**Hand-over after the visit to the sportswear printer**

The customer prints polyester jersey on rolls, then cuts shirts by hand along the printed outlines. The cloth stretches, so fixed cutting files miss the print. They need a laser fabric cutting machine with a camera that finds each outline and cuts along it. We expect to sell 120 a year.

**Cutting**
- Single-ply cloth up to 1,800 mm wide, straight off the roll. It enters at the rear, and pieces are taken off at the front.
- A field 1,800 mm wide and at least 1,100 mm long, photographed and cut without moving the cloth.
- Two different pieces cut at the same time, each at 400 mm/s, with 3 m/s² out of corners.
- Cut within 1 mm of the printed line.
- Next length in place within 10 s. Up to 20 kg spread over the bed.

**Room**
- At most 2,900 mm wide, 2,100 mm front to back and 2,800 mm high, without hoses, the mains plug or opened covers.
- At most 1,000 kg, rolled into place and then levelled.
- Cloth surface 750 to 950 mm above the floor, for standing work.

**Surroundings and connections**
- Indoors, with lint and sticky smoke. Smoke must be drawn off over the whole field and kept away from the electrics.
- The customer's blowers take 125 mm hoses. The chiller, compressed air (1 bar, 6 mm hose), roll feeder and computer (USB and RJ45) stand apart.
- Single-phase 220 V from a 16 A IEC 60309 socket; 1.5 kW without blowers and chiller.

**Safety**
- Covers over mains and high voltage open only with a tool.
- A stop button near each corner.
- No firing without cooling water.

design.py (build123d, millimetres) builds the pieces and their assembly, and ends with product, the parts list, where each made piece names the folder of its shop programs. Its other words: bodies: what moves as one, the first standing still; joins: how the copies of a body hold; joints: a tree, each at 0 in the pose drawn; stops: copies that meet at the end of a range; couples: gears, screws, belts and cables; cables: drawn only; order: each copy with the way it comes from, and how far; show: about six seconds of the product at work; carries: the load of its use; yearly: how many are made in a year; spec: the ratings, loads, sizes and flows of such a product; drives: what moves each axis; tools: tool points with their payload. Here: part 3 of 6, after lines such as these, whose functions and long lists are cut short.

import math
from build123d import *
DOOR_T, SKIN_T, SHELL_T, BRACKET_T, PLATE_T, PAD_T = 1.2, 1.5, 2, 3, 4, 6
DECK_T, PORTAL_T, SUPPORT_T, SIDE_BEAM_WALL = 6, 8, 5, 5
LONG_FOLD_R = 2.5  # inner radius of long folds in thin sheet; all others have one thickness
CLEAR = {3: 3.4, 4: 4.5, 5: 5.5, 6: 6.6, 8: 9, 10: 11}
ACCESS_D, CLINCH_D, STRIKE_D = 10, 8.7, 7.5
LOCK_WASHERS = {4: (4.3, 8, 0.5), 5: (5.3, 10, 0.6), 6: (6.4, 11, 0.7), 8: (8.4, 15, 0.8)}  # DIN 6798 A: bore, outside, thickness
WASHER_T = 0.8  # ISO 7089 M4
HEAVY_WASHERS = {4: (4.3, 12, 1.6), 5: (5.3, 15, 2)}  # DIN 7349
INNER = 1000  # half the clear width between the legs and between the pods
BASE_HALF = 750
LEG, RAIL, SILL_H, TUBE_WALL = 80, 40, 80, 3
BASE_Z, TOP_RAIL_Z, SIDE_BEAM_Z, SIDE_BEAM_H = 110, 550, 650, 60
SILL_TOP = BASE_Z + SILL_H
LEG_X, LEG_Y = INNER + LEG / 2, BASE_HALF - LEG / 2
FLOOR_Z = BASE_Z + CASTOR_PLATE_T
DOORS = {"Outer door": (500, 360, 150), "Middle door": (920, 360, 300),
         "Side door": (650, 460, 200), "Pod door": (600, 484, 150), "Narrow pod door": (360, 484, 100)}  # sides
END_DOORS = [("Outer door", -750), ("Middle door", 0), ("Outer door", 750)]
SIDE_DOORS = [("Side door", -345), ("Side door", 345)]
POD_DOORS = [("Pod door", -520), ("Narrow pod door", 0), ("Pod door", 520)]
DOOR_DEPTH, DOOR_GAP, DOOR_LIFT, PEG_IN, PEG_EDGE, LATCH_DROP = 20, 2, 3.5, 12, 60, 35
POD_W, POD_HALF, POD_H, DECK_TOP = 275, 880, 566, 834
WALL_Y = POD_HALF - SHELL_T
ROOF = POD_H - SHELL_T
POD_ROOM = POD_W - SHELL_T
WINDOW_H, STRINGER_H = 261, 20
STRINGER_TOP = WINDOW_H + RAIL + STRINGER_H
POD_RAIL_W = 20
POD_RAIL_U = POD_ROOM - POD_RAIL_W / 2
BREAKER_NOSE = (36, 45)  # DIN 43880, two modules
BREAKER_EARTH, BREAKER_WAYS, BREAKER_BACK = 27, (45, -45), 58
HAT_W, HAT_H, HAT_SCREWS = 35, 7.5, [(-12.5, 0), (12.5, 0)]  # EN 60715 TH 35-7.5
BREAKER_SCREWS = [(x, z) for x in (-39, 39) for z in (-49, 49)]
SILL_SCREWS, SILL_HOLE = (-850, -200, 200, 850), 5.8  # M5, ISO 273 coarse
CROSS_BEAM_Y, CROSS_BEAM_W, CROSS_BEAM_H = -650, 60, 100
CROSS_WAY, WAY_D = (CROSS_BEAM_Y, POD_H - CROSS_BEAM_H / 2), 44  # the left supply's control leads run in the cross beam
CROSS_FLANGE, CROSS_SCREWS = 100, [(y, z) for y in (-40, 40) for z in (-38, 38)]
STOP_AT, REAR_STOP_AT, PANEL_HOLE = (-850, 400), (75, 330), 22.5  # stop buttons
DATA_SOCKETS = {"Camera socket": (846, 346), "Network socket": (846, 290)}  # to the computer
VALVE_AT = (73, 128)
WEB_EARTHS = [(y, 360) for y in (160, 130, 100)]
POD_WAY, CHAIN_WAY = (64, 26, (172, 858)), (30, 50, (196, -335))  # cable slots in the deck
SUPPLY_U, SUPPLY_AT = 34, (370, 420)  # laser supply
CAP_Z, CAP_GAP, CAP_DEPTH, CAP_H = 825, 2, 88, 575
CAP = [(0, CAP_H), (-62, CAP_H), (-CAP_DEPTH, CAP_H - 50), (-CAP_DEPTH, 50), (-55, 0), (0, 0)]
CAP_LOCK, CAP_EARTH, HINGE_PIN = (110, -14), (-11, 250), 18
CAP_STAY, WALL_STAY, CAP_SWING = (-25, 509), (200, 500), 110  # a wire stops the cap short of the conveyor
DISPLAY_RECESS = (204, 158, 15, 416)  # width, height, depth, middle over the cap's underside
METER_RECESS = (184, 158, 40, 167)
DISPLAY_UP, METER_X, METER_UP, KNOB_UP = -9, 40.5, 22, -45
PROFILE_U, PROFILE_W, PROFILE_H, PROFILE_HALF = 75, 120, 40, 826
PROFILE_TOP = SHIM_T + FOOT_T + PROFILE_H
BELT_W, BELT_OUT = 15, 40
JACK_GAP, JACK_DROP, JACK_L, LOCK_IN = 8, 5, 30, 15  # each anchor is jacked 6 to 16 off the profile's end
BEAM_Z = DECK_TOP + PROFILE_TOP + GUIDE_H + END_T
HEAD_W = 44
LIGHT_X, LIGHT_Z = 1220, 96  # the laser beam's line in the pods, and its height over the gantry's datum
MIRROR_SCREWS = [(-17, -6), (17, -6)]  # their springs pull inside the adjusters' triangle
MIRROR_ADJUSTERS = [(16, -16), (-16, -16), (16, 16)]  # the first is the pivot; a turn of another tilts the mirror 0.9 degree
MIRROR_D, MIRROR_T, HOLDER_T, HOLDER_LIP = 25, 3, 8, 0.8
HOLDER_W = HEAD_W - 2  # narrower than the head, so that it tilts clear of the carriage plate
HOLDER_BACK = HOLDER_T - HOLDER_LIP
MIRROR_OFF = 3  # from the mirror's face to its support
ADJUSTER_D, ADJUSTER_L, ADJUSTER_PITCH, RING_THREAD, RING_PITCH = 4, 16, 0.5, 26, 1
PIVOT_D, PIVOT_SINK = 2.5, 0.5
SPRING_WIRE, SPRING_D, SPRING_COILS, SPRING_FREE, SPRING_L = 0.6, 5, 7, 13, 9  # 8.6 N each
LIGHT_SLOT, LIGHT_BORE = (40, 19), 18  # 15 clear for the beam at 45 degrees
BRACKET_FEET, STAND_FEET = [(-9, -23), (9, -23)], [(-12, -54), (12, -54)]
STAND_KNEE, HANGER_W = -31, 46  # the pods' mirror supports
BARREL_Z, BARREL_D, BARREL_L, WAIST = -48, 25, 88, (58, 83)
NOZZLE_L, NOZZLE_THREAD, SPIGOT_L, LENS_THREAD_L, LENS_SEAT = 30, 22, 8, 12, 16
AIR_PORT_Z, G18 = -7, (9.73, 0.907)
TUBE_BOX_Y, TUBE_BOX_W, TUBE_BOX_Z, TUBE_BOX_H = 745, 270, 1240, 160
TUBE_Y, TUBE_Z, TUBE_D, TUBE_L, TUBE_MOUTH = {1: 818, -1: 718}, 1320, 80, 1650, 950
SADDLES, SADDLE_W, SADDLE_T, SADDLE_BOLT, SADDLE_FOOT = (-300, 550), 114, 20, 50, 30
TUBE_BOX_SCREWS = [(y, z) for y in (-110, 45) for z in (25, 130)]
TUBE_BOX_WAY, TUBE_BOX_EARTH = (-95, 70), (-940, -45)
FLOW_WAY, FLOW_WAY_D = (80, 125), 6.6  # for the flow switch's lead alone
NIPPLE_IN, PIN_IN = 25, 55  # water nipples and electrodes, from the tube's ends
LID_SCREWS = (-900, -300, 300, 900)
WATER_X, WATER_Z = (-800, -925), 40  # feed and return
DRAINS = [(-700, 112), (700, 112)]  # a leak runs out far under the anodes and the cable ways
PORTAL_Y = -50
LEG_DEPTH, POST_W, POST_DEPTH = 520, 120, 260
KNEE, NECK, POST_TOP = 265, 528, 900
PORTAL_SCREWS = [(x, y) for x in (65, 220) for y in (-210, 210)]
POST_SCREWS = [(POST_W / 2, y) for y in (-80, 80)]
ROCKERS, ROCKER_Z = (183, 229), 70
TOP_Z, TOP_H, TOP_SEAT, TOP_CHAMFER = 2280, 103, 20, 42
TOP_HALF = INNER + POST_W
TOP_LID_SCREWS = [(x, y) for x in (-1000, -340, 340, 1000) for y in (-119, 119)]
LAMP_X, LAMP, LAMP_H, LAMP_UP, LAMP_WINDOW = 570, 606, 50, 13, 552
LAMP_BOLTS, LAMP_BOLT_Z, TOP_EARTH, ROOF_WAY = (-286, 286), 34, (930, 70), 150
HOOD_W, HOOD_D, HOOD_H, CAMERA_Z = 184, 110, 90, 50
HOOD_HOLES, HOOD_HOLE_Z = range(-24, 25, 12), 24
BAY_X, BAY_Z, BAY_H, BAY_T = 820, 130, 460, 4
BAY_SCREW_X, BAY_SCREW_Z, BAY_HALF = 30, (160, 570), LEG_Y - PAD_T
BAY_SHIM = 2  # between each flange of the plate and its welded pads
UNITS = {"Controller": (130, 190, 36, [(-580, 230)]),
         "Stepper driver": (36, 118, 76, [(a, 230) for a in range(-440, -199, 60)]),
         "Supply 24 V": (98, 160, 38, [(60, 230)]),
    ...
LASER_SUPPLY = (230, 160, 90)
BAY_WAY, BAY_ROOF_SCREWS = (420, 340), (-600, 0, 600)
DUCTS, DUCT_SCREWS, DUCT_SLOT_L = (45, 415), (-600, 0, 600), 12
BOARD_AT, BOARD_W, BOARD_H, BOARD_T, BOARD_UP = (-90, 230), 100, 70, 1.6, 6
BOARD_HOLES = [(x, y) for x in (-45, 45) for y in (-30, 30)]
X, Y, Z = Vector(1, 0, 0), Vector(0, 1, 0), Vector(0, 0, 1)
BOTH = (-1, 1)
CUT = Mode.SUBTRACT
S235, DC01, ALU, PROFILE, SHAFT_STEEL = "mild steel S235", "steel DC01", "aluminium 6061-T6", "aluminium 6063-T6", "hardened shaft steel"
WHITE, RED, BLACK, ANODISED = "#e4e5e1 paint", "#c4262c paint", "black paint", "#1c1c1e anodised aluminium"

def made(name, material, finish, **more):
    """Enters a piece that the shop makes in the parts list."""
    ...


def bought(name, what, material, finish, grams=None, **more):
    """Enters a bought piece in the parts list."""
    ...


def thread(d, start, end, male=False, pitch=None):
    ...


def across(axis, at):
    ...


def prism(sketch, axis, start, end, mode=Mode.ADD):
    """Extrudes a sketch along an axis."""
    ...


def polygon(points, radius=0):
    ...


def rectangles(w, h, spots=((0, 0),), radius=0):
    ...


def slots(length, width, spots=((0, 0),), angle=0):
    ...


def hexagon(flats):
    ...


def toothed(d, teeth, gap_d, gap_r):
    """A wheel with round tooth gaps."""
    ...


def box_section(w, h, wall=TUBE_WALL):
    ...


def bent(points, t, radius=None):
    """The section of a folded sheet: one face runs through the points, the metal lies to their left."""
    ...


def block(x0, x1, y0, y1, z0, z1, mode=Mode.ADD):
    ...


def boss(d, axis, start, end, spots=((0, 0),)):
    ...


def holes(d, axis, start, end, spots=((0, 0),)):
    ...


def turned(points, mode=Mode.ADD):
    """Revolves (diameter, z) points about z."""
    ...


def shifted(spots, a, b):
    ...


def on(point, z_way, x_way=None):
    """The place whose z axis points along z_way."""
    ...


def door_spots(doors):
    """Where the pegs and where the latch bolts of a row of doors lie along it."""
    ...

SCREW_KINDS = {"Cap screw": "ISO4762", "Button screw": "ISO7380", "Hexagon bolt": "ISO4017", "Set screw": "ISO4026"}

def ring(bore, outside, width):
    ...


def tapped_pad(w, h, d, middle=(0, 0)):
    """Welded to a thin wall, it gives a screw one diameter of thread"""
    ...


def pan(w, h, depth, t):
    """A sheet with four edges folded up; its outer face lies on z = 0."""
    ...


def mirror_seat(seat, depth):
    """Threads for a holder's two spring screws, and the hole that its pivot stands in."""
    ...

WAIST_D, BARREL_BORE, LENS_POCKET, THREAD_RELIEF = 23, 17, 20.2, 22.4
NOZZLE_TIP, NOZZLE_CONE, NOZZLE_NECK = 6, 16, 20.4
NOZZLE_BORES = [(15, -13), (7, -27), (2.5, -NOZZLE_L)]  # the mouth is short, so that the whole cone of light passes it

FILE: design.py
@made("Nozzle", ALU, ANODISED, threads=[thread(NOZZLE_THREAD, (0, 0, SPIGOT_L), (0, 0, 2), True, 1)])
def make_nozzle():
    with BuildPart() as nozzle:
        turned([(0, -NOZZLE_L), (NOZZLE_TIP, -NOZZLE_L), (BARREL_D, NOZZLE_CONE - NOZZLE_L), (BARREL_D, 0), (NOZZLE_NECK, 0), (NOZZLE_NECK, 2),
                (NOZZLE_THREAD, 2), (NOZZLE_THREAD, SPIGOT_L - 0.7), (NOZZLE_THREAD - 1.4, SPIGOT_L), (0, SPIGOT_L)])
        for d, z in NOZZLE_BORES:
            turned([(0, SPIGOT_L), (d, SPIGOT_L), (d, z), (0, z - 0.3 * d)], CUT)
        holes(G18[0], "x", 0, BARREL_D, [(0, AIR_PORT_Z)])  # G1/8
    return nozzle.part


@bought("Lens", "zinc selenide lens 20, focus 50.8", "glass", "#e8b020 clear", 4)
def make_lens():
    with BuildPart() as lens:
        boss(20, "z", -2.5, 0)
    return lens.part


@bought("Lens ring", "lens retaining ring M22 x 1", "aluminium", ANODISED, threads=[thread(NOZZLE_THREAD, (0, 0, -4), (0, 0, 0), True, 1)])
def make_lens_ring():
    with BuildPart() as part:
        boss(NOZZLE_THREAD, "z", -4, 0)
        holes(BARREL_BORE, "z", -4, 0)
        block(-11, 11, -0.75, 0.75, -4, -3, CUT)
    return part.part


@bought("Air elbow", "push-in swivel elbow R1/8, thread coated with sealant, for 6 mm hose", "acetal (POM)", "black plastic", 12,
        threads=[thread(G18[0], (0, 0, 0), (0, 0, -5), True, G18[1])])
def make_air_elbow():
    with BuildPart() as elbow:
        boss(G18[0], "z", -5, 20)
        prism(hexagon(12), "z", 0, 5)
        boss(12, "x", -6, 18, [(0, 16)])
        holes(4, "z", -5, 16)
        holes(6, "x", -2, 18, [(0, 16)])
    return elbow.part


def thumb_screw(d, length):
    with BuildPart() as screw:
        prism(toothed(2 * d + 2, 12, 1, d + 1), "z", 0, 7)
        boss(d, "z", -length, 0)
    return screw.part


@bought("Thumb screw", "knurled thumb screw M5 x 14", "brass", "brass", threads=[thread(5, (0, 0, 0), (0, 0, -14), True)])
def make_thumb_screw():
    return thumb_screw(5, 14)


@bought("Mirror screw", "knurled fine adjusting screw M4 x 0.5 x 16", "brass", "brass",
        threads=[thread(ADJUSTER_D, (0, 0, 0), (0, 0, -ADJUSTER_L), True, ADJUSTER_PITCH)])
def make_mirror_screw():
    with BuildPart() as screw:
        add(thumb_screw(ADJUSTER_D, ADJUSTER_L))
        chamfer(screw.edges().sort_by(Axis.Z)[0], (ADJUSTER_D - PIVOT_D) / 2 + PIVOT_SINK)
    return screw.part


@bought("Mirror nut", "knurled lock nut M4 x 0.5", "brass", "brass", threads=[thread(ADJUSTER_D, (0, 0, 0), (0, 0, 3), pitch=ADJUSTER_PITCH)])
def make_mirror_nut():
    with BuildPart() as nut:
        prism(toothed(10, 12, 1, 5), "z", 0, 3)
        holes(ADJUSTER_D, "z", 0, 3)
    return nut.part


@made("Mirror holder", ALU, ANODISED)
def make_mirror_holder():
    """Carries the mirror, whose face lies on z = 0. Only its three adjusters touch the support, and they tilt it 2 degrees either way."""
    with BuildPart() as holder:
        prism(rectangles(HOLDER_W, HOLDER_W, radius=3), "z", -HOLDER_LIP, HOLDER_BACK)
        holes(MIRROR_D - 2, "z", -HOLDER_LIP, 0)
        holes(MIRROR_D + 0.1, "z", 0, HOLDER_BACK)
        holes(RING_THREAD, "z", 1.5 * RING_PITCH, HOLDER_BACK)
        holes(3.6, "z", -HOLDER_LIP, HOLDER_BACK, MIRROR_SCREWS)
        holes(ADJUSTER_D, "z", -HOLDER_LIP, HOLDER_BACK, MIRROR_ADJUSTERS)
    return holder.part


@bought("Mirror ring", "mirror retaining ring M26 x 1", "aluminium", ANODISED, threads=[thread(RING_THREAD, (0, 0, 4), (0, 0, 0), True, RING_PITCH)])
def make_mirror_ring():
    with BuildPart() as part:
        boss(RING_THREAD, "z", 0, 4)
        holes(20, "z", 0, 4)
        prism(rectangles(RING_THREAD + 2, 1.5), "z", 3, 4, CUT)
    return part.part


@made("Mirror spring", "spring steel", "steel")
def make_mirror_spring():
    return ring(SPRING_D - 2 * SPRING_WIRE, SPRING_D, SPRING_L)


@bought("Mirror", "gold-coated molybdenum mirror 25 x 3", "steel", "gold", 15)
def make_mirror():
    with BuildPart() as disc:
        boss(MIRROR_D, "z", 0, MIRROR_T)
    return disc.part


def mirror_support(points, width, seat, feet, foot_d):
    """A folded strip with the mirror's middle at its origin; the light passes in and out through its slot."""
    with BuildPart() as support:
        prism(bent(points, SUPPORT_T), "x", -width / 2, width / 2)
        extrude(seat * slots(*LIGHT_SLOT, angle=90), amount=-MIRROR_OFF - SUPPORT_T, mode=CUT)
        mirror_seat(seat, SUPPORT_T)
        holes(foot_d, "z", points[0][1], points[0][1] + SUPPORT_T, feet)
    return support.part


BRACKET_MIRROR, STAND_MIRROR = on((0, 0, 0), Y, Z), on((0, 0, 0), Y - Z, X)
STAND_H, HANGER_H = BEAM_Z + LIGHT_Z - DECK_TOP, DECK_TOP + ROOF - TUBE_Z


@made("Mirror bracket", S235, BLACK)
def make_mirror_bracket():
    return mirror_support([(-31, -LIGHT_Z), (-MIRROR_OFF, -LIGHT_Z), (-MIRROR_OFF, 24)], 52, BRACKET_MIRROR, BRACKET_FEET, CLEAR[4])


def leaning_support(height, width, heel, foot_d):
    rise, tip = MIRROR_OFF * math.sqrt(2), 17
    return mirror_support([(-65, -height), (heel, -height), (STAND_KNEE, STAND_KNEE + rise), (tip, tip + rise)], width, STAND_MIRROR, STAND_FEET, foot_d)


@made("Mirror stand", S235, BLACK)
def make_mirror_stand():
    """Its heel stands under the mirror, clear of the rear gantry's cable chain"""
    return leaning_support(STAND_H, HEAD_W, 0, CLEAR[5])


@made("Mirror hanger", S235, BLACK)
def make_mirror_hanger():
    return leaning_support(HANGER_H, HANGER_W, STAND_KNEE, 5)


# Pods. The left one is the right one turned half round, so that its y counts the other way.

def pod_shell(side):
    with BuildPart() as shell:
        prism(bent([(POD_W, 1 - DECK_T), (POD_W, POD_H), (0, POD_H)], SHELL_T), "y", -POD_HALF, POD_HALF)
        for name, at in POD_DOORS:
            width, height, _ = DOORS[name]
            prism(rectangles(width, height + 1, [(at, RAIL + height / 2)]), "x", POD_ROOM, POD_W, CUT)
        holes(PANEL_HOLE, "x", POD_ROOM, POD_W, [(side * STOP_AT[0], STOP_AT[1]), *(DATA_SOCKETS.values() if side > 0 else ())])
        holes(CLEAR[8], "z", ROOF, POD_H, shifted(PORTAL_SCREWS, 0, side * PORTAL_Y))
        holes(50, "z", ROOF, POD_H, [(ROOF_WAY, side * PORTAL_Y)])
        holes(CLEAR[5], "z", ROOF, POD_H, [(LIGHT_X - INNER + u, side * TUBE_Y[side] + y) for y, u in STAND_FEET])
    return shell.part


@made("Right pod shell", DC01, WHITE)
def make_right_pod_shell():
    return pod_shell(1)


@made("Left pod shell", DC01, WHITE)
def make_left_pod_shell():
    return pod_shell(-1)


CROSS_BEAM_BOLTS = shifted(CROSS_SCREWS, CROSS_BEAM_Y, POD_H - CROSS_BEAM_H / 2)
TUBE_BOX_BOLTS = shifted(TUBE_BOX_SCREWS, TUBE_BOX_Y, TUBE_BOX_Z - DECK_TOP)


def pod_liner(side):
    tube_way, flow_way = shifted([TUBE_BOX_WAY, FLOW_WAY], TUBE_BOX_Y, TUBE_BOX_Z - DECK_TOP)
    with BuildPart() as liner:
        block(0, SHELL_T, -POD_HALF, POD_HALF, 0, ROOF)
        block(0, SHELL_T, RAIL - WALL_Y, WALL_Y - RAIL, 0, STRINGER_TOP, CUT)
        holes(CLEAR[6], "x", 0, SHELL_T, [(side * y, z) for y, z in TUBE_BOX_BOLTS])
        holes(CLINCH_D, "x", 0, SHELL_T, [(side * y, z) for y, z in CROSS_BEAM_BOLTS])
        holes(20, "x", 0, SHELL_T, [(side * TUBE_Y[side], TUBE_Z - DECK_TOP)])
        holes(WAY_D, "x", 0, SHELL_T, [(side * y, z) for y, z in (tube_way, CROSS_WAY)])
        if side < 0:
            holes(FLOW_WAY_D, "x", 0, SHELL_T, [(-flow_way[0], flow_way[1])])
    return liner.part


@made("Right pod liner", DC01, WHITE)
def make_right_pod_liner():
    return pod_liner(1)


@made("Left pod liner", DC01, WHITE)
def make_left_pod_liner():
    return pod_liner(-1)


@made("Pod post", S235, WHITE)
def make_pod_post():
    with BuildPart() as post:
        prism(box_section(RAIL, RAIL, SHELL_T), "z", 0, ROOF)
    return post.part


def window_beam(height):
    with BuildPart() as beam:
        prism(box_section(RAIL, height, SHELL_T), "y", RAIL - WALL_Y, WALL_Y - RAIL)
        holes(3.4, "x", 0, RAIL)  # vent for welding
    return beam.part


@made("Pod lintel", S235, WHITE)
def make_pod_lintel():
    return window_beam(RAIL)

@made("Pod stringer", S235, WHITE)
def make_pod_stringer():
    return window_beam(STRINGER_H)


@made("Pod sill", S235, WHITE)
def make_pod_sill():
    with BuildPart() as sill:
        prism(box_section(POD_RAIL_W, RAIL), "y", -WALL_Y, WALL_Y)
        holes(ACCESS_D, "z", 0, RAIL, [(0, y) for y in SILL_SCREWS])
        holes(3, "z", 0, RAIL, [(POD_W - PEG_IN - POD_RAIL_U, y) for y in door_spots(POD_DOORS)[0]])
        holes(SILL_HOLE, "z", -RAIL, RAIL, [(0, y) for y in SILL_SCREWS])
    return sill.part


@made("Pod rail", S235, WHITE)
def make_pod_rail():
    with BuildPart() as rail:
        prism(box_section(POD_RAIL_W, RAIL, SHELL_T), "y", -WALL_Y, WALL_Y)
        holes(STRIKE_D, "z", -RAIL, 0, [(POD_W - PEG_IN - POD_RAIL_U, y) for y in door_spots(POD_DOORS)[1]])
    return rail.part


VALVE_SCREWS = [(-22, 0), (22, 0)]
CAP_WAY = (POD_W / 2, 290)  # cables to the controls


def pod_wall(openings):
    with BuildPart() as wall:
        prism(polygon([(SHELL_T, 0), (POD_ROOM, 0), (POD_ROOM, ROOF - 2), (POD_ROOM - 2, ROOF), (SHELL_T, ROOF)]), "y", -SHELL_T / 2, SHELL_T / 2)
        for d, spots in openings:
            holes(d, "y", -SHELL_T, SHELL_T, spots)
    return wall.part


@made("Pod front wall", DC01, WHITE)
def make_pod_front_wall():
    return pod_wall([(120, [CAP_WAY]), (ACCESS_D, [(PROFILE_U + BELT_OUT, PROFILE_TOP - JACK_DROP)]), (CLEAR[4], [WALL_STAY])])


@made("Pod rear wall", DC01, WHITE)
def make_pod_rear_wall():
    return pod_wall([(14, [VALVE_AT]), (CLEAR[4], shifted(VALVE_SCREWS, *VALVE_AT)), (PANEL_HOLE, [REAR_STOP_AT])])


@made("Pod foot", S235, WHITE)
def make_pod_foot():
    with BuildPart() as foot:
        prism(rectangles(52, 30), "z", 0, PAD_T)
        holes(CLEAR[6], "z", 0, PAD_T)
    return foot.part


@made("Pod web", S235, WHITE)
def make_pod_web():
    """Carries the portal's weight down to the stringer, and the laser supply"""
    with BuildPart() as web:
        block(-PLATE_T / 2, PLATE_T / 2, -350, 520, STRINGER_TOP, ROOF)
        holes(4, "x", -PLATE_T, PLATE_T, [*shifted(unit_ears(LASER_SUPPLY[1]), *SUPPLY_AT), *WEB_EARTHS])
    return web.part


@made("Cross beam", S235, WHITE)
def make_cross_beam():
    with BuildPart() as beam:
        prism(box_section(CROSS_BEAM_W, CROSS_BEAM_H, SHELL_T), "x", PAD_T - INNER, INNER - PAD_T)
    return beam.part


@made("Cross beam end", S235, WHITE)
def make_cross_beam_end():
    with BuildPart() as end:
        prism(rectangles(CROSS_FLANGE, CROSS_BEAM_H, radius=3), "x", -PAD_T, 0)
        holes(CLEAR[6], "x", -PAD_T, 0, CROSS_SCREWS)
        holes(WAY_D, "x", -PAD_T, 0)
    return end.part


def cap_face(side, recesses):
    with BuildPart() as face:
        prism(bent(CAP, SKIN_T), "x", SKIN_T - POD_W / 2, POD_W / 2 - SKIN_T)
        holes(CLEAR[6], "z", CAP_H - SKIN_T, CAP_H, [(side * CAP_LOCK[0], CAP_LOCK[1])])
        for w, h, _, z in recesses:
            prism(rectangles(w, h, [(0, z)]), "y", -CAP_DEPTH, SKIN_T - CAP_DEPTH, CUT)
    return face.part


@made("Plain cap", DC01, WHITE)
def make_plain_cap():
    return cap_face(-1, [])


@made("Control cap", DC01, WHITE)
def make_control_cap():
    return cap_face(1, [DISPLAY_RECESS, METER_RECESS])


def cap_cheek(earthed):
    with BuildPart() as part:
        prism(polygon(CAP, 2 * SKIN_T), "x", -SKIN_T / 2, SKIN_T / 2)
        if earthed:
            holes(CLEAR[4], "x", -SKIN_T, SKIN_T, [CAP_EARTH, CAP_STAY])
    return part.part


@made("Inner cap cheek", DC01, WHITE)
def make_inner_cap_cheek():
    return cap_cheek(False)


@made("Outer cap cheek", DC01, WHITE)
def make_outer_cap_cheek():
    return cap_cheek(True)


@made("Cap tab", S235, WHITE)
def make_cap_tab():
    root = CAP_GAP - CAP_LOCK[1]
    return tapped_pad(30, root + 10, 5, (0, root / 2 - 5))


HINGE = "weld-on lift-off hinge 12 x 56"


@bought("Hinge pin half", HINGE, S235, WHITE)
def make_hinge_pin_half():
    with BuildPart() as half:
        turned([(0, -28), (7, -28), (12, -24), (12, 0), (6, 0), (6, HINGE_PIN - 1), (4, HINGE_PIN), (0, HINGE_PIN)])
        block(-7, 7, 2, 9, -24, -1)
    return half.part


@bought("Hinge socket half", HINGE, S235, WHITE)
def make_hinge_socket_half():
    with BuildPart() as half:
        turned([(0, 28), (7, 28), (12, 24), (12, 0), (6.1, 0), (6.1, HINGE_PIN + 1), (0, HINGE_PIN + 1)])
        block(-7, 7, -9, -4, 1, 24)
    return half.part


@made("Display recess", DC01, WHITE)
def make_display_recess():
    w, h, depth, _ = DISPLAY_RECESS
    with BuildPart() as recess:
        pan(w + 2 * SKIN_T, h + 2 * SKIN_T, depth, SKIN_T)
        prism(rectangles(158, 106, [(0, DISPLAY_UP)]), "z", 0, SKIN_T, CUT)
        holes(CLEAR[3], "z", 0, SKIN_T, shifted(DISPLAY_SCREWS, 0, DISPLAY_UP))
    return recess.part


@made("Meter recess", DC01, WHITE)
def make_meter_recess():
    w, h, depth, _ = METER_RECESS
    with BuildPart() as recess:
        pan(w + 2 * SKIN_T, h + 2 * SKIN_T, depth, SKIN_T)
        for s in BOTH:
            holes(37, "z", 0, SKIN_T, [(s * METER_X, METER_UP)])
            holes(CLEAR[3], "z", 0, SKIN_T, shifted(METER_SCREWS, s * METER_X, METER_UP))
            holes(10.4, "z", 0, SKIN_T, [(s * METER_X, KNOB_UP)])
    return recess.part


# Controls

DISPLAY_SCREWS = [(x, y) for x in (-84, 84) for y in (-45, 45)]
METER_SCREWS = [(-28, 0), (28, 0)]


@bought("Display", "7 inch touch display, 24 V 6 W", "ABS", "#d8d9d4 plastic", 480, threads=[thread(3, (x, y, 0), (x, y, 5.5)) for x, y in DISPLAY_SCREWS])
def make_display():
    with BuildPart() as display:
        prism(rectangles(180, 120, radius=4), "z", 0, 7)
        prism(rectangles(156, 104), "z", -28, 0)
        prism(rectangles(156, 94), "z", 5.5, 7, CUT)
        holes(3, "z", 0, 5.5, DISPLAY_SCREWS)
    return display.part


@bought("Screen", "7 inch touch display, 24 V 6 W", "PC", "#86b6e6 plastic", 40)
def make_screen():
    with BuildPart() as screen:
        prism(rectangles(156, 94), "z", 5.5, 6.5)
    return screen.part


@bought("Meter", "moving-coil panel meter 30 mA", "ABS", "black plastic", 60, threads=[thread(3, (x, y, 0), (x, y, 6)) for x, y in METER_SCREWS])
def make_meter():
    with BuildPart() as meter:
        prism(rectangles(70, 42, radius=2), "z", 0, 10)
        boss(36, "z", -18, 0)
        prism(rectangles(62, 33), "z", 8, 10, CUT)
        holes(3, "z", 0, 6, METER_SCREWS)
    return meter.part


@bought("Meter dial", "moving-coil panel meter 30 mA", "ABS", "white plastic", 5)
def make_meter_dial():
    with BuildPart() as dial:
        prism(rectangles(62, 33), "z", 8, 9)
        with Locations((0, -24, 9)), PolarLocations(34, 7, 50, 80, endpoint=True):
            Box(5, 0.8, 0.6, mode=CUT)
        prism(slots(22, 1, [(-12, -5)], 125), "z", 9, 9.5)
    return dial.part


POT = "potentiometer 10 k, bush M10 x 0.75, knurled shaft"


@bought("Potentiometer", POT, "steel", "zinc steel", 20, threads=[thread(10, (0, 0, 7), (0, 0, 0), True, 0.75)])
def make_potentiometer():
    with BuildPart() as pot:
        turned([(0, -14), (24, -14), (24, 0), (10, 0), (10, 7), (6.1, 7), (6.1, -3.9), (16.2, -3.9), (16.2, -7.1), (0, -7.1)])
    return pot.part


@bought("Potentiometer shaft", POT, "steel", "zinc steel", 5)
def make_potentiometer_shaft():
    with BuildPart() as shaft:
        turned([(0, -7), (16, -7), (16, -4), (6, -4), (6, 18), (0, 18)])
    return shaft.part


@bought("Potentiometer nut", "panel nut M10 x 0.75", "steel", "zinc steel", threads=[thread(10, (0, 0, 0), (0, 0, 2.5), pitch=0.75)])
def make_potentiometer_nut():
    with BuildPart() as nut:
        prism(hexagon(13), "z", 0, 2.5)
        holes(10, "z", 0, 2.5)
    return nut.part


@bought("Knob", "skirted push-on knob 40 for a 6 mm knurled shaft", "ABS", "black plastic")
def make_knob():
    with BuildPart() as knob:
        turned([(0, 2.5), (40, 2.5), (40, 4), (26, 8), (0, 8)])
        prism(toothed(26, 10, 4, 14), "z", 8, 21)
        holes(17, "z", 0, 7.5)
        holes(5.95, "z", 0, 18)
    return knob.part


@bought("Knob cap", "skirted push-on knob 40 for a 6 mm knurled shaft", "aluminium", "aluminium")
def make_knob_cap():
    with BuildPart() as cap:
        boss(20, "z", 21, 22)
    return cap.part


@made("Breaker cover", DC01, WHITE)
def make_breaker_cover():
    """Shuts the window round the breaker's nose, and so hides its terminals."""
    with BuildPart() as cover:
        prism(rectangles(94, 112, radius=3), "y", 0, SKIN_T)
        prism(rectangles(*(size + 0.5 for size in BREAKER_NOSE)), "y", 0, SKIN_T, CUT)
        holes(CLEAR[4], "y", 0, SKIN_T, BREAKER_SCREWS)
    return cover.part


@made("Breaker bracket", DC01, WHITE)
def make_breaker_bracket():
    half = [(27, BREAKER_BACK), (27, SKIN_T), (47, SKIN_T)]
    with BuildPart() as bracket:
        prism(bent([*((-x, y) for x, y in half[::-1]), *half], SHELL_T), "z", -56, 56)
        holes(CLEAR[4], "y", 0, SKIN_T + SHELL_T, BREAKER_SCREWS)
        holes(CLEAR[4], "y", BREAKER_BACK, BREAKER_BACK + SHELL_T, [*HAT_SCREWS, (0, BREAKER_EARTH)])
        holes(14, "y", BREAKER_BACK, BREAKER_BACK + SHELL_T, [(0, z) for z in BREAKER_WAYS])
    return bracket.part


@bought("Hat rail", "top-hat mounting strip EN 60715 TH 35-7.5, 44 long", "steel", "zinc steel")
def make_hat_rail():
    half = [(0, 13.5), (1 - HAT_H, 13.5), (1 - HAT_H, HAT_W / 2), (-HAT_H, HAT_W / 2), (-HAT_H, 12.5), (-1, 12.5)]
    with BuildPart() as rail:
        prism(polygon([*half, *((y, -z) for y, z in half[::-1])]), "x", -22, 22)
        holes(CLEAR[4], "y", -1, 0, HAT_SCREWS)
    return rail.part


BREAKER = "two-pole circuit breaker and main switch C16, 230 V"


@bought("Breaker", BREAKER, "PA6", "white plastic", 210)
def make_breaker():
    half, seat, edge = BREAKER_NOSE[0] / 2, BREAKER_BACK - HAT_H, HAT_W / 2
    with BuildPart() as breaker:
        block(-half, half, seat - 44, seat + 4, -40, 40)
        prism(rectangles(*BREAKER_NOSE), "y", -8, seat)
        block(-half, half, seat, seat + 1, -edge, edge, CUT)
        prism(polygon([(seat + 1, 0.6 - edge), (seat + 4, -edge - 0.2), (seat + 4, edge + 0.2), (seat + 1, edge - 0.6)]), "x", -half, half, CUT)
        for s in BOTH:  # frees the two clips
            block(-half, half, seat - 12, seat + 4, s * (edge + 1.4), s * (edge + 3), CUT)
            block(-half, half, seat - 12, seat, s * (edge - 1), s * edge, CUT)
    return breaker.part


@bought("Breaker toggle", BREAKER, "PA6", "#2f5596 plastic", 5)
def make_breaker_toggle():
    with BuildPart() as toggle:
        prism(rectangles(9, 12, [(-9, -6), (9, -6)]), "y", -14, -8)
        block(-16, 16, -19, -14, -4, 2)
    return toggle.part


PANEL_THREAD = [thread(22, (0, 0, 0), (0, 0, -14), True, 1.5)]


def data_socket(w, h):
    with BuildPart() as socket:
        turned([(0, -30), (20, -30), (20, -14), (22, -14), (22, 0), (29, 0), (29, 4), (27, 6), (0, 6)])
        prism(rectangles(w, h), "z", -7, 6, CUT)
    return socket.part


@bought("Camera socket", "panel feed-through socket USB A, M22", "PA6", "black plastic", 20, threads=PANEL_THREAD)
def make_camera_socket():
    return data_socket(12.5, 5.1)


@bought("Network socket", "panel feed-through socket RJ45, M22", "PA6", "black plastic", 20, threads=PANEL_THREAD)
def make_network_socket():
    return data_socket(11.9, 10.5)


@bought("Stop button", "emergency stop switch, mushroom 40, M22, 1 NC", "PA6", "red plastic", 45, threads=PANEL_THREAD)
def make_stop_button():
    with BuildPart() as button:
        turned([(0, -40), (20, -40), (20, -14), (22, -14), (22, 0), (30, 0), (30, 8), (20, 8), (20, 14), (40, 14), (40, 20), (28, 26), (0, 27)])
    return button.part


def lock_nut(d):
    with BuildPart() as nut:
        prism(hexagon(d + 5), "z", 0, 5)
        holes(d, "z", 0, 5)
    return nut.part


@bought("Stop button nut", "lock nut M22 x 1.5", "PA6", "black plastic", threads=[thread(22, (0, 0, 0), (0, 0, 5), pitch=1.5)])
def make_stop_button_nut():
    return lock_nut(22)


def rocker():
    with BuildPart() as switch:
        prism(rectangles(25, 31.2, radius=1), "z", 0, 2)
        prism(rectangles(21.8, 29.8), "z", -22, 0)
        prism(rectangles(10, 31), "z", -SKIN_T - 2, -SKIN_T)
        prism(rectangles(12, 2, [(0, -13), (0, 13)]), "z", -16, -0.5, CUT)
        prism(polygon([(-12, 2), (12, 2), (12, 7), (0, 4), (-12, 3)]), "x", -8, 8)
    return switch.part


@bought("Lamp switch", "snap-in rocker switch KCD4, red, 250 V 16 A", "PA6", "#c9303a plastic", 14)
def make_lamp_switch():
    return rocker()


@bought("Camera switch", "snap-in rocker switch KCD4, green, 250 V 16 A", "PA6", "#12896b plastic", 14)
def make_camera_switch():
    return rocker()


@bought("Air valve", "solenoid air valve 2/2, 24 V 3 W, for 6 mm hose", "PA6", "#2a3c96 plastic", 160,
        threads=[thread(4, (x, 0, 0), (x, 0, 8)) for x, _ in VALVE_SCREWS])
def make_air_valve():
    with BuildPart() as valve:
        prism(rectangles(60, 38, radius=3), "z", 0, 28)
        boss(10, "z", -20, 0)
        holes(6, "z", -20, 10)
        boss(10, "x", 30, 40, [(0, 19)])
        holes(6, "x", 30, 40, [(0, 19)])
        holes(4, "z", 0, 8, VALVE_SCREWS)
    return valve.part


# Laser tubes and their box

@made("Tube box", DC01, WHITE)
def make_tube_box():
    half, top = TUBE_BOX_W / 2, TUBE_BOX_H - SKIN_T - LONG_FOLD_R
    with BuildPart() as box:
        prism(bent([(-half, top), (-half, 0), (half, 0), (half, top)], SKIN_T, LONG_FOLD_R), "x", -INNER, INNER)
        holes(CLEAR[5], "z", 0, SKIN_T, [(s * x, TUBE_Y[s] - TUBE_BOX_Y + k * SADDLE_FOOT) for s in BOTH for x in SADDLES for k in BOTH])
        holes(3.2, "y", -half, half, [(x, TUBE_BOX_H - 13) for x in LID_SCREWS])
        holes(20.5, "y", 0, half, [(x, WATER_Z) for x in WATER_X])
        holes(CLEAR[4], "z", 0, SKIN_T, [TUBE_BOX_EARTH])
        prism(slots(60, 8, DRAINS), "z", 0, SKIN_T, CUT)
    return box.part


@made("Tube box end", S235, WHITE)
def make_tube_box_end():
    with BuildPart() as end:
        prism(rectangles(TUBE_BOX_W - 2 * SKIN_T, TUBE_BOX_H - 2 * SKIN_T, [(0, TUBE_BOX_H / 2)], 3), "x", -PAD_T / 2, PAD_T / 2)
        holes(6, "x", -PLATE_T, PLATE_T, TUBE_BOX_SCREWS)
        holes(20, "x", -PLATE_T, PLATE_T, [(y - TUBE_BOX_Y, TUBE_Z - TUBE_BOX_Z) for y in TUBE_Y.values()])
        holes(WAY_D, "x", -PLATE_T, PLATE_T, [TUBE_BOX_WAY])
        holes(FLOW_WAY_D, "x", -PLATE_T, PLATE_T, [FLOW_WAY])
    return end.part


@made("Tube box lid", DC01, WHITE)
def make_tube_box_lid():
    half = TUBE_BOX_W / 2 + SKIN_T
    with BuildPart() as lid:
        prism(bent([(half, -22), (half, 0), (-half, 0), (-half, -22)], SKIN_T, LONG_FOLD_R), "x", 1 - INNER, INNER - 1)
        holes(4.8, "y", -half, half, [(x, -13) for x in LID_SCREWS])
    return lid.part


SADDLE_BORE = TUBE_D + 5.4  # squeezes the 3 mm liner by a tenth


@made("Tube saddle", "acetal (POM)", "black plastic")
def make_tube_saddle():
    foot = TUBE_BOX_Z + SKIN_T - TUBE_Z
    with BuildPart() as saddle:
        block(-SADDLE_T / 2, SADDLE_T / 2, -SADDLE_W / 2, SADDLE_W / 2, foot, 0)
        holes(SADDLE_BORE, "x", -SADDLE_T, SADDLE_T)
        holes(4, "z", -16, 0, [(0, s * SADDLE_BOLT) for s in BOTH])
        holes(5, "z", foot, foot + 19, [(0, s * SADDLE_FOOT) for s in BOTH])
    return saddle.part


@made("Saddle cap", "acetal (POM)", "black plastic")
def make_saddle_cap():
    half = SADDLE_W / 2
    with BuildPart() as cap:
        prism(polygon([(-half, 0), (half, 0), (half, 50), (-half, 50)]), "x", -SADDLE_T / 2, SADDLE_T / 2)
        holes(SADDLE_BORE, "x", -SADDLE_T, SADDLE_T)
        holes(CLEAR[4], "z", 0, 50, [(0, s * SADDLE_BOLT) for s in BOTH])
    return cap.part


@bought("Tube liner", "silicone band 80 x 3 x 20", "silicone", "black rubber")
def make_tube_liner():
    return ring(TUBE_D - 0.2, TUBE_D + 6, SADDLE_T)


@bought("Laser tube", "sealed CO2 laser tube 130 W, 80 x 1650, water-cooled", "glass", "clear", 5200)
def make_laser_tube():
    """The beam leaves at z = 0 toward +z."""
    with BuildPart() as tube:
        turned([(0, 0), (40, 0), (40, -70), (TUBE_D, -110), (TUBE_D, 110 - TUBE_L), (40, 70 - TUBE_L), (40, -TUBE_L), (0, -TUBE_L)])
        boss(9, "x", 0, 32, [(0, -NIPPLE_IN), (0, NIPPLE_IN - TUBE_L)])  # water
        boss(4, "x", 0, 30, [(0, -PIN_IN), (0, PIN_IN - TUBE_L)])  # cathode and anode
        holes(12, "z", -6, 0)
    return tube.part


@bought("Anode cap", "silicone high-voltage cap, 40 kV", "silicone", "red rubber")
def make_anode_cap():
    with BuildPart() as cap:
        turned([(3.8, 0), (20, 0), (20, 12), (12, 18), (6, 18), (6, 10), (3.8, 10)])
    return cap.part


@bought("Hose clip", "spring hose clip 12", "stainless steel 304", "stainless steel", 2)
def make_hose_clip():
    return ring(9, 14, 8)


BULKHEAD = [thread(20, (0, 0, 0), (0, 0, -10), True, 1.5)]


def bulkhead(length, bore, tail):
    with BuildPart() as fitting:
        prism(hexagon(26), "z", 0, 6)
        turned([(0, -tail), (9, -tail), (9, -10), (20, -10), (20, 0), (22, 6), (22, length), (0, length)] if tail else [(0, -10), (20, -10),
                                (20, 0), (22, 6), (22, length), (0, length)])
        holes(bore, "z", -40, length)
    return fitting.part


@bought("Flow switch", "water flow switch, bulkhead M20 x 1.5, 24 V", "brass", "brass", 90, threads=BULKHEAD)
def make_flow_switch():
    return bulkhead(40, 8, 30)


@bought("Water union", "bulkhead hose union M20 x 1.5", "brass", "brass", 50, threads=BULKHEAD)
def make_water_union():
    return bulkhead(16, 8, 30)


@bought("Cable gland", "cable gland M20 x 1.5", "PA6", "black plastic", 12, threads=BULKHEAD)
def make_cable_gland():
    return bulkhead(22, 9, 0)


@bought("Bulkhead nut", "lock nut M20 x 1.5", "brass", "brass", threads=[thread(20, (0, 0, 0), (0, 0, 5), pitch=1.5)])
def make_bulkhead_nut():
    return lock_nut(20)


# Portal. A leg's pieces count from the middle of its inner face, at the pod's top.

def leg_wall(setback, wide, narrow, switches=()):
    """A wall that faces -y and steps back between knee and neck; wide and narrow are its edges in x, below and above."""
    slope, angle = math.hypot(setback, NECK - KNEE), math.atan2(setback, NECK - KNEE)
    slant = Plane(origin=(0, 0, KNEE), x_dir=X, z_dir=(0, -math.cos(angle), math.sin(angle)))
    start, end = 2 * SKIN_T * math.tan(angle / 2), slope - SKIN_T * math.tan(angle / 2)
    with BuildPart() as wall:
        prism(bent([(setback, POST_TOP), (setback, NECK), (0, KNEE), (0, 0)], SKIN_T), "x", *wide)
        for a, b in zip(wide, narrow):
            if a != b:
                extrude(slant * polygon([(a, start), (b, end), (b, end + 9), (a, end + 9)]), amount=2 * SKIN_T, both=True, mode=CUT)
                block(a, b, 0, 2 * setback, NECK + 2, POST_TOP, CUT)
        if switches:
            prism(rectangles(22, 30, [(x, ROCKER_Z) for x in switches]), "y", 0, SKIN_T, CUT)
    return wall.part


LEG_SETBACK = (LEG_DEPTH - POST_DEPTH) / 2


@made("Portal switch face", DC01, WHITE)
def make_portal_switch_face():
    return leg_wall(LEG_SETBACK, (0, POD_W), (0, POST_W), ROCKERS)


@made("Portal right face", DC01, WHITE)
def make_portal_right_face():
    return leg_wall(LEG_SETBACK, (0, POD_W), (0, POST_W))


@made("Portal left face", DC01, WHITE)
def make_portal_left_face():
    return leg_wall(LEG_SETBACK, (-POD_W, 0), (-POST_W, 0))


@made("Portal outer wall", DC01, WHITE)
def make_portal_outer_wall():
    wide, narrow = LEG_DEPTH / 2 - SKIN_T - 0.6, POST_DEPTH / 2 - SKIN_T  # 0.6 is the weld's root gap
    return leg_wall(POD_W - POST_W, (-wide, wide), (-narrow, narrow))


@made("Portal inner wall", DC01, WHITE)
def make_portal_inner_wall():
    edge = [(LEG_DEPTH / 2 - SKIN_T, 0), (LEG_DEPTH / 2 - SKIN_T, KNEE - 1), (POST_DEPTH / 2 - SKIN_T, NECK - 1), (POST_DEPTH / 2 - SKIN_T, POST_TOP)]
    with BuildPart() as wall:
        prism(polygon([*edge, *((-y, z) for y, z in edge[::-1])]), "x", 0, SKIN_T)
    return wall.part


def portal_plate(width, depth, t, screws, screw_d, way):
    with BuildPart() as plate:
        prism(rectangles(width - 2 * SKIN_T, depth - 2 * SKIN_T, [(width / 2, 0)], 2), "z", 0, t)
        holes(screw_d, "z", 0, t, screws)
        holes(way, "z", 0, t, [(width / 2, 0)])
    return plate.part


@made("Portal sole", S235, WHITE)
def make_portal_sole():
    return portal_plate(POD_W, LEG_DEPTH, PORTAL_T, PORTAL_SCREWS, 8, 160)


@made("Post top", S235, WHITE)
def make_post_top():
    return portal_plate(POST_W, POST_DEPTH, PORTAL_T, POST_SCREWS, 8, 60)


@made("Top beam seat", S235, WHITE)
def make_top_beam_seat():
    return portal_plate(POST_W, POST_DEPTH, PLATE_T, POST_SCREWS, CLEAR[10], 60)  # the holes take up what the welded legs stray


@made("Lamp pad", S235, WHITE)
def make_lamp_pad():
    return tapped_pad(30, 92, 6, (0, 4))


@made("Top beam", DC01, WHITE)
def make_top_beam():
    half, top, end, lip = POST_DEPTH / 2, TOP_H - SKIN_T, TOP_HALF - SKIN_T, TOP_HALF - TOP_CHAMFER - 1
    with BuildPart() as beam:
        prism(bent([(20 - half, top), (-half, top), (-half, 0), (half, 0), (half, top), (half - 20, top)], SKIN_T, LONG_FOLD_R), "x", -end, end)
        for s in BOTH:
            block(s * (INNER - 0.5), s * TOP_HALF, -half, half, 0, TOP_SEAT, CUT)
            corner = [(lip, TOP_H), (lip, top - 5), (lip + 5, top - 5), (end, top + lip - end), (end, TOP_H)]
            prism(polygon([(s * x, z) for x, z in corner]), "y", -half, half, CUT)
            holes(CLEAR[6], "y", -half, half, [(s * LAMP_X + x, LAMP_UP + LAMP_BOLT_Z) for x in LAMP_BOLTS])
            holes(14, "y", -half, half, [(s * LAMP_X, LAMP_UP + LAMP_BOLT_Z)])
        holes(CLEAR[4], "y", 0, half, [TOP_EARTH])
        prism(rectangles(296, 180, radius=3), "z", 0, SKIN_T, CUT)
        holes(3.2, "z", top - SKIN_T, top, TOP_LID_SCREWS)
    return beam.part


CAMERA_LEAD = (70, -85)


@made("Top lid", DC01, WHITE)
def make_top_lid():
    end = [(TOP_HALF, TOP_SEAT + 0.5), (TOP_HALF, TOP_H - TOP_CHAMFER), (TOP_HALF - TOP_CHAMFER, TOP_H)]
    with BuildPart() as lid:
        prism(bent([*end, *((-x, z) for x, z in end[::-1])], SKIN_T), "y", -POST_DEPTH / 2, POST_DEPTH / 2)
        prism(rectangles(150, HOOD_D - 2 * SKIN_T, radius=3), "z", 0, TOP_H, CUT)
        holes(4.8, "z", 0, TOP_H, TOP_LID_SCREWS)
        holes(24, "z", 0, TOP_H, [CAMERA_LEAD])
    return lid.part


@made("Camera hood", DC01, WHITE)
def make_camera_hood():
    half = HOOD_D / 2
    with BuildPart() as hood:
        prism(bent([(half, 0), (half, HOOD_H), (-half, HOOD_H), (-half, 0)], SKIN_T), "x", SKIN_T - HOOD_W / 2, HOOD_W / 2 - SKIN_T)
        prism(slots(44, 6.6, [(x, CAMERA_Z + 5) for x in HOOD_HOLES[::2]], 90), "y", -half, 0, CUT)
        holes(CLEAR[4], "y", -half, 0, [(x, HOOD_HOLE_Z) for x in HOOD_HOLES])
    return hood.part


@made("Camera hood side", DC01, WHITE)
def make_camera_hood_side():
    with BuildPart() as side:
        prism(rectangles(HOOD_D, HOOD_H, [(0, HOOD_H / 2)], 2 * SKIN_T), "x", -SKIN_T / 2, SKIN_T / 2)
    return side.part


CAMERA_BASE = SKIN_T - HOOD_D / 2
TRIPOD_DEPTH, CAMERA_SCREW_L = 5.5, 6  # ISO 1222: the screw enters the socket by 4.5


@bought("Camera", "SLR camera 24 megapixel with 18 mm lens and mains adapter", "PC", "black plastic", 700,
        threads=[thread(6.35, (0, CAMERA_BASE, 0), (0, CAMERA_BASE + TRIPOD_DEPTH, 0), pitch=1.27)])
def make_camera():
    with BuildPart() as camera:
        prism(polygon([(-62, CAMERA_BASE), (66, CAMERA_BASE), (66, 30), (28, 32), (16, 47), (-16, 47), (-28, 32), (-62, 30)], 5), "z", -25, 25)
        prism(rectangles(28, 76, [(51, -12)], 10), "z", -45, -25)
        turned([(0, -25), (62, -25), (62, -40), (69, -42), (69, -100), (58, -100), (54, -94), (0, -97)])
        holes(6.35, "y", CAMERA_BASE, CAMERA_BASE + TRIPOD_DEPTH)  # 1/4-20
    return camera.part


@bought("Camera screw", "knurled camera screw 1/4-20 x 6", "steel", "blackened steel", threads=[thread(6.35, (0, 0, 0), (0, 0, -CAMERA_SCREW_L), True, 1.27)])
def make_camera_screw():
    return thumb_screw(6.35, CAMERA_SCREW_L)


@made("Light tray", DC01, WHITE)
def make_light_tray():
    with BuildPart() as tray:
        pan(LAMP, LAMP, LAMP_H, SKIN_T)
        prism(rectangles(LAMP_WINDOW, LAMP_WINDOW, radius=2), "z", 0, SKIN_T, CUT)
        holes(CLEAR[6], "y", 0, LAMP, [(x, LAMP_BOLT_Z) for x in LAMP_BOLTS])
        holes(14, "y", 0, LAMP, [(0, LAMP_BOLT_Z)])
    return tray.part


@made("Tray corner", S235, WHITE)
def make_tray_corner():
    """Leads the tray's weight from its side wall into a bolt"""
    with BuildPart() as corner:
        prism(bent([(0, -50), (0, 0), (-30, 0)], BRACKET_T), "z", -15, 15)
        holes(CLEAR[6], "y", -BRACKET_T, 0, [(LAMP_BOLTS[1] + SKIN_T - LAMP / 2, 0)])
    return corner.part


@bought("Light panel", "lay-in LED panel lamp 595 x 595, 220 V 40 W, with driver, mains joints under a screwed cover", "PS", "white plastic", 1700)
def make_light_panel():
    with BuildPart() as panel:
        prism(rectangles(595, 595), "z", 0, 10)
        block(-60, 60, 180, 230, 10, 40)
    return panel.part


# Electrical bay

def unit_ears(height):
    return [(0, s * (height / 2 + 8)) for s in BOTH]


def bay_screws():
    return [spot for _, h, _, places in UNITS.values() for place in places for spot in shifted(unit_ears(h), *place)]


@made("Mounting plate", S235, "zinc steel")
def make_mounting_plate():
    """Reaches the floor and both legs: with the roof and the side doors it makes a shut cabinet."""
    reach, half = INNER - BAY_X - 2, BAY_HALF - BAY_SHIM
    with BuildPart() as plate:
        prism(bent([(-half, reach), (-half, -BAY_T), (half, -BAY_T), (half, reach)], BAY_T), "y", FLOOR_Z + SHELL_T + 1 - BAY_Z, BAY_H)
        holes(44, "z", -BAY_T, 0, [BAY_WAY])
        holes(CLEAR[6], "x", -LEG_Y, LEG_Y, [(z - BAY_Z, BAY_SCREW_X) for z in BAY_SCREW_Z])
        holes(4, "z", -BAY_T, 0, [EARTH_AT, *bay_screws(), *((a, b) for a in DUCT_SCREWS for b in DUCTS)])
        holes(4.2, "z", -BAY_T, 0, shifted(BOARD_HOLES, *BOARD_AT))
    return plate.part


@bought("Bay shim", "laminated shim ring 6.4 x 24 x 2, peels in leaves of 0.05", "stainless steel 304", "stainless steel")
def make_bay_shim():
    """Peeled or doubled until it fills the gap that the welded base leaves."""
    return ring(6.4, 24, BAY_SHIM)


@made("Bay roof", "galvanised steel DX51D", "zinc steel")
def make_bay_roof():
    """Keeps what falls from the mesh out of the bay."""
    lip, top, row = BAY_X - BAY_T - 3, BAY_Z + BAY_H, SIDE_BEAM_Z + SIDE_BEAM_H / 2
    with BuildPart() as roof:
        prism(bent([(lip, top - 20), (lip, top), (INNER, top), (INNER, row + 12)], SKIN_T, LONG_FOLD_R), "y", -BAY_HALF, BAY_HALF)
        holes(CLEAR[6], "x", INNER - SKIN_T, INNER, [(y, row) for y in BAY_ROOF_SCREWS])
    return roof.part


EARTH_AT, LUG_T = (670, 150), 0.8


def electrical_unit(width, height, depth, ribs=0):
    """A cased unit on a foot plate with two ears, with a step for terminals at each end and vent slots in its face."""
    with BuildPart() as unit:
        prism(rectangles(width, height + 30, radius=3), "z", 0, 2)
        prism(rectangles(width, height), "z", 0, depth)
        prism(rectangles(width - 8, 20, [(0, s * height / 2) for s in BOTH]), "z", 34, depth, CUT)
        if ribs:
            prism(rectangles(3, height / 2, [((k - (ribs - 1) / 2) * 8, 0) for k in range(ribs)]), "z", depth - 3, depth, CUT)
        holes(CLEAR[4], "z", 0, 2, unit_ears(height))
    return unit.part


@bought("Controller", "laser motion controller, five axes, two tubes, 24 V 20 W", "steel", "#d5d7d8 paint", 700)
def make_controller():
    return electrical_unit(*UNITS["Controller"][:3])


@bought("Stepper driver", "stepper driver 48 V, 7 A peak, encoder input", "aluminium", BLACK, 300)
def make_stepper_driver():
    return electrical_unit(*UNITS["Stepper driver"][:3], ribs=3)


@bought("Supply 24 V", "power supply 220 V to 24 V 6.5 A", "aluminium", "aluminium", 500)
def make_supply_24_v():
    return electrical_unit(*UNITS["Supply 24 V"][:3], ribs=9)


@bought("Supply 48 V", "power supply 220 V to 48 V 12.5 A", "aluminium", "aluminium", 1100)
def make_supply_48_v():
    return electrical_unit(*UNITS["Supply 48 V"][:3], ribs=11)


@bought("Contactor", "contactor 18 A, coil 24 V", "PA6", "#4b5560 plastic", 380)
def make_contactor():
    return electrical_unit(*UNITS["Contactor"][:3])


@bought("Fuse block", "finger-safe fuse holder, 5 ways, 250 V, with three fuses T6.3A and two T2A", "PA6", "grey plastic", 110)
def make_fuse_block():
    return electrical_unit(*UNITS["Fuse block"][:3], ribs=5)


@bought("Mains filter", "mains filter 250 V 20 A", "steel", "zinc steel", 260)
def make_mains_filter():
    return electrical_unit(*UNITS["Mains filter"][:3])


@bought("Terminal strip", "finger-safe terminal block, 14 ways, 32 A", "PA6", "grey plastic", 220)
def make_terminal_strip():
    return electrical_unit(*UNITS["Terminal strip"][:3], ribs=14)


@bought("Laser supply", "CO2 laser power supply 220 V to 28 kV 30 mA, set to at most 16 mA, with water protection input", "steel", BLACK, 3200)
def make_laser_supply():
    return electrical_unit(*LASER_SUPPLY, ribs=12)


@bought("Wire duct", "slotted wiring duct 60 x 40 x 1340", "PVC", "grey plastic")
def make_wire_duct():
    with BuildPart() as duct:
        block(-670, 670, -30, 30, 0, 40)
        block(-670, 670, -28, 28, 2, 40, CUT)
        prism(rectangles(10, 70, [(a, 0) for a in range(-660, 661, 20)]), "z", 6, 40, CUT)
        prism(slots(DUCT_SLOT_L, CLEAR[4], [(a, 0) for a in DUCT_SCREWS]), "z", 0, 2, CUT)  # only the floor slots that take a screw
    return duct.part


def grommet(hole, bore, length):
    with BuildPart() as part:
        turned([(bore, -length), (hole - 1, -length), (hole + 0.2, 1 - length), (hole + 0.2, 0), (hole + 4, 0), (hole + 4, 2), (bore, 2)])
    return part.part


@bought("Riser sleeve", "rubber grommet sleeve 22 x 67", "rubber EPDM", "black rubber")
def make_riser_sleeve():
    return grommet(22, 18, 67)


@bought("Lamp grommet", "rubber grommet 14", "rubber EPDM", "black rubber")
def make_lamp_grommet():
    return grommet(14, 11.5, 5)


@bought("Switch grommet", "rubber grommet 6.6", "rubber EPDM", "black rubber")
def make_switch_grommet():
    return grommet(6.6, 3.5, 10)


@bought("Tube box grommet", "rubber grommet 44", "rubber EPDM", "black rubber")
def make_tube_box_grommet():
    return grommet(WAY_D, 40, 10)


@bought("Bay grommet", "rubber grommet 44, short", "rubber EPDM", "black rubber")
def make_bay_grommet():
    return grommet(44, 40, 6)


@bought("Roof grommet", "rubber grommet 50", "rubber EPDM", "black rubber")
def make_roof_grommet():
    return grommet(50, 46, 4)


@bought("Lid grommet", "rubber grommet 24", "rubber EPDM", "black rubber")
def make_lid_grommet():
    return grommet(24, 20, 4)


def slot_grommet(w, h):
    with BuildPart() as part:
        prism(rectangles(w + 0.2, h + 0.2, radius=6), "z", -DECK_T - 1, 0)
        prism(rectangles(w + 6, h + 6, radius=9), "z", 0, 2)
        prism(rectangles(w - 4, h - 4, radius=4), "z", -DECK_T - 1, 2, CUT)
    return part.part


@bought("Pod grommet", "rubber slot grommet 64 x 26", "rubber EPDM", "black rubber")
def make_pod_grommet():
    return slot_grommet(*POD_WAY[:2])


@bought("Chain grommet", "rubber slot grommet 30 x 50", "rubber EPDM", "black rubber")
def make_chain_grommet():
    return slot_grommet(*CHAIN_WAY[:2])


def eyelet(wire):
    with BuildPart() as lug:
        boss(8, "z", 0, LUG_T)
        block(-10, 0, -2.5, 2.5, 0, LUG_T)
        boss(5, "x", -16, -9, [(0, 2.5)])
        holes(wire, "x", -16, -11, [(0, 2.5)])
        holes(4.3, "z", 0, LUG_T)
    return lug.part


@bought("Earth lug", "ring terminal M4 for 2.5 mm2", "copper", "zinc steel")
def make_earth_lug():
    return eyelet(3)


@bought("Stay eye", "swaged eye M4 for 2 mm wire rope", "stainless steel 304", "stainless steel")
def make_stay_eye():
    return eyelet(2)


@bought("Mains plug", "mains plug IEC 60309, 2P+E, 230 V 16 A", "PA6", "#2f62b5 plastic", 120)
def make_mains_plug():
    with BuildPart() as plug:
        turned([(0, 0), (24, 0), (30, 25), (50, 50), (50, 90), (43.5, 90), (43.5, 126), (38, 126), (38, 92), (0, 92)])
        with Locations((0, 0, 107)), PolarLocations(8.75, 3):
            Cylinder(2.5, 30)
    return plug.part


@made("Interlock board", "FR4", "green")
def make_interlock_board():
    with BuildPart() as board:
        prism(rectangles(BOARD_W, BOARD_H), "z", 0, BOARD_T)
        holes(3.2, "z", 0, BOARD_T, BOARD_HOLES)
    return board.part


@bought("Standoff", "STANDOFF M3x10", "steel", "zinc steel")
def make_standoff():
    return ring(3, 4.2, BOARD_UP + BAY_T)


# Where each copy lies, what it moves with, what joins it and when it goes in

PLACES, BODIES, JOINS, ORDER = {}, {"frame": []}, [], []
JOINTS, COUPLES, STOPS, DRIVES, TOOLS, FLOWS, EARTHS, PLUGS = [], [], [], [], [], [], {}, {}
HERE = Location()
TURN = {1: HERE, -1: Rot(0, 0, 180)}

class Stage:
    """A stage of the build: its coordinates, the body that its copies belong to, and its steps."""

    def __init__(self, at, body, steps):
        self.at, self.body, self.steps = at, body, steps

    def within(self, at=HERE, body=None):
        return Stage(self.at * at, body or self.body, self.steps)

    def aside(self, at=HERE, body=None):
        """A group that is built on the bench."""
        return Stage(self.at * at, body or self.body, [])

    def point(self, *xyz):
        return [round(v, 3) for v in (self.at * Pos(*xyz)).position]

    def way(self, vector):
        return [round(v, 6) + 0.0 for v in (self.at * Pos(*vector)).position - self.at.position]

    def copy(self, piece, place=HERE, body=None, **joins):
        PLACES.setdefault(piece, []).append(self.at * place)
        name = f"{piece}-{len(PLACES[piece])}"
        BODIES.setdefault(body or self.body, []).append(name)
        for kind, others in joins.items():
            JOINS.extend([name, other, kind] for other in ([others] if isinstance(others, str) else others))
        return name

    def step(self, names, way=Z, travel=60, then=()):
        """Traced from its place outward, a copy goes travel along way, and then on by further moves."""
        move = {"path": [self.way(leg) for leg in (travel * way, *then)]} if then else {"from": self.way(way), "travel": travel}
        self.steps.append({"put": names, **(move if any("put" in step for step in self.steps) else {})})
        return names

    def put(self, piece, place=HERE, way=Z, travel=60, body=None, then=(), **joins):
        return self.step([self.copy(piece, place, body, **joins)], way, travel, then)[0]

    def unit(self, parts, place=HERE, way=Z, travel=60):
        """The parts of one bought unit, as {piece: its body, if not the stage's}."""
        return self.step([self.copy(piece, place, body) for piece, body in parts.items()], way, travel)

    def lace(self, names):
        self.steps.append({"put": names, "in_place": "threaded"})
        return names

    def mount(self, name, group, way=Z, travel=100, then=()):
        self.steps.append({"group": name, "steps": group.steps})
        self.step(["@" + name], way, travel, then)

    def washers(self, d, axis, at, spots, side=1, then=(), heavy=False):
        """Plain washers, or heavy ones to bridge wide holes. Returns the coordinate of their free face."""
        piece, way = f"{'Heavy washer' if heavy else 'Washer'} M{d}", side * {"x": X, "y": Y, "z": Z}[axis]
        bought(piece, f"heavy washer DIN 7349 {HEAVY_WASHERS[d][0]}" if heavy else f"ISO7089 M{d}", "steel", "zinc steel")
        self.step([self.copy(piece, on(across(axis, at).from_local_coords(spot), way)) for spot in spots], way, 2 * d, then)
        return at + side * (HEAVY_WASHERS[d][2] if heavy else WASHER_T)

    def screws(self, kind, d, length, axis, at, spots, side=1, then=(), locked=False, spread=False):
        """Screws along an axis, bearing on the plane at that coordinate, with their heads toward side."""
        piece, way = f"{kind} M{d}x{length}", side * {"x": X, "y": Y, "z": Z}[axis]
        if spread:
            at = self.washers(d, axis, at, spots, side, then, heavy=True)
        if locked:
            washer = f"Lock washer M{d}"
            bought(washer, f"serrated lock washer DIN 6798 A {LOCK_WASHERS[d][0]}", "spring steel", "zinc steel")
            self.step([self.copy(washer, on(across(axis, at).from_local_coords(spot), way)) for spot in spots], way, length + 2, then)
            at += side * LOCK_WASHERS[d][2]
        bought(piece, f"{SCREW_KINDS[kind]} M{d}x{length}", "steel", "zinc steel")
        return self.step([self.copy(piece, on(across(axis, at).from_local_coords(spot), way)) for spot in spots], way, length + 2, then)

    def nuts(self, d, axis, at, spots, side=1, then=()):
        piece, way = f"Nut M{d}", side * {"x": X, "y": Y, "z": Z}[axis]
        bought(piece, f"ISO4032 M{d}", "steel", "zinc steel")
        return self.step([self.copy(piece, on(across(axis, at).from_local_coords(spot), way)) for spot in spots], way, 1.5 * d + 2, then)

    def earth(self, name, place, sheet=0, eye="Earth lug"):
        """A screw of its own for an earth wire or a stay, on a spot left bare; through thin sheet it has a nut."""
        stud, washer = self.within(place), LOCK_WASHERS[4][2]
        if sheet:
            stud.screws("Button screw", 4, 8, "z", -sheet, ORIGIN, -1)
        stud.put("Lock washer M4", travel=20)
        stud.put(eye, Pos(0, 0, washer), travel=20)
        if sheet:
            stud.nuts(4, "z", washer + LUG_T, ORIGIN)
        else:
            stud.screws("Cap screw", 4, 6, "z", washer + LUG_T, ORIGIN)
        EARTHS[name] = tuple(stud.point(-11, 0, washer + 2.5))

    def joint(self, name, kind, parent, body, at, axis, **more):
        JOINTS.append({"name": name, "type": kind, "on": parent, "moves": body, "at": self.point(*at), "axis": self.way(axis), **more})


SHOP = Stage(HERE, "frame", ORDER)
NAME = {1: "Right", -1: "Left"}
ORIGIN = [(0, 0)]


def pod_place(side):
    return TURN[side] * Pos(INNER, 0, DECK_TOP)


def door_walls(s):
    """The end, side and pod wall of one half. A wall's origin lies on its outer face at the sill's top, y up and z inward."""
    return {"end": (TURN[s] * on((0, -BASE_HALF, SILL_TOP), Y, -X), END_DOORS),
            "side": (TURN[s] * on((INNER + LEG, 0, SILL_TOP), -X, -Y), SIDE_DOORS),
            "pod": (pod_place(s) * on((POD_W, 0, RAIL), -X, -Y), POD_DOORS)}
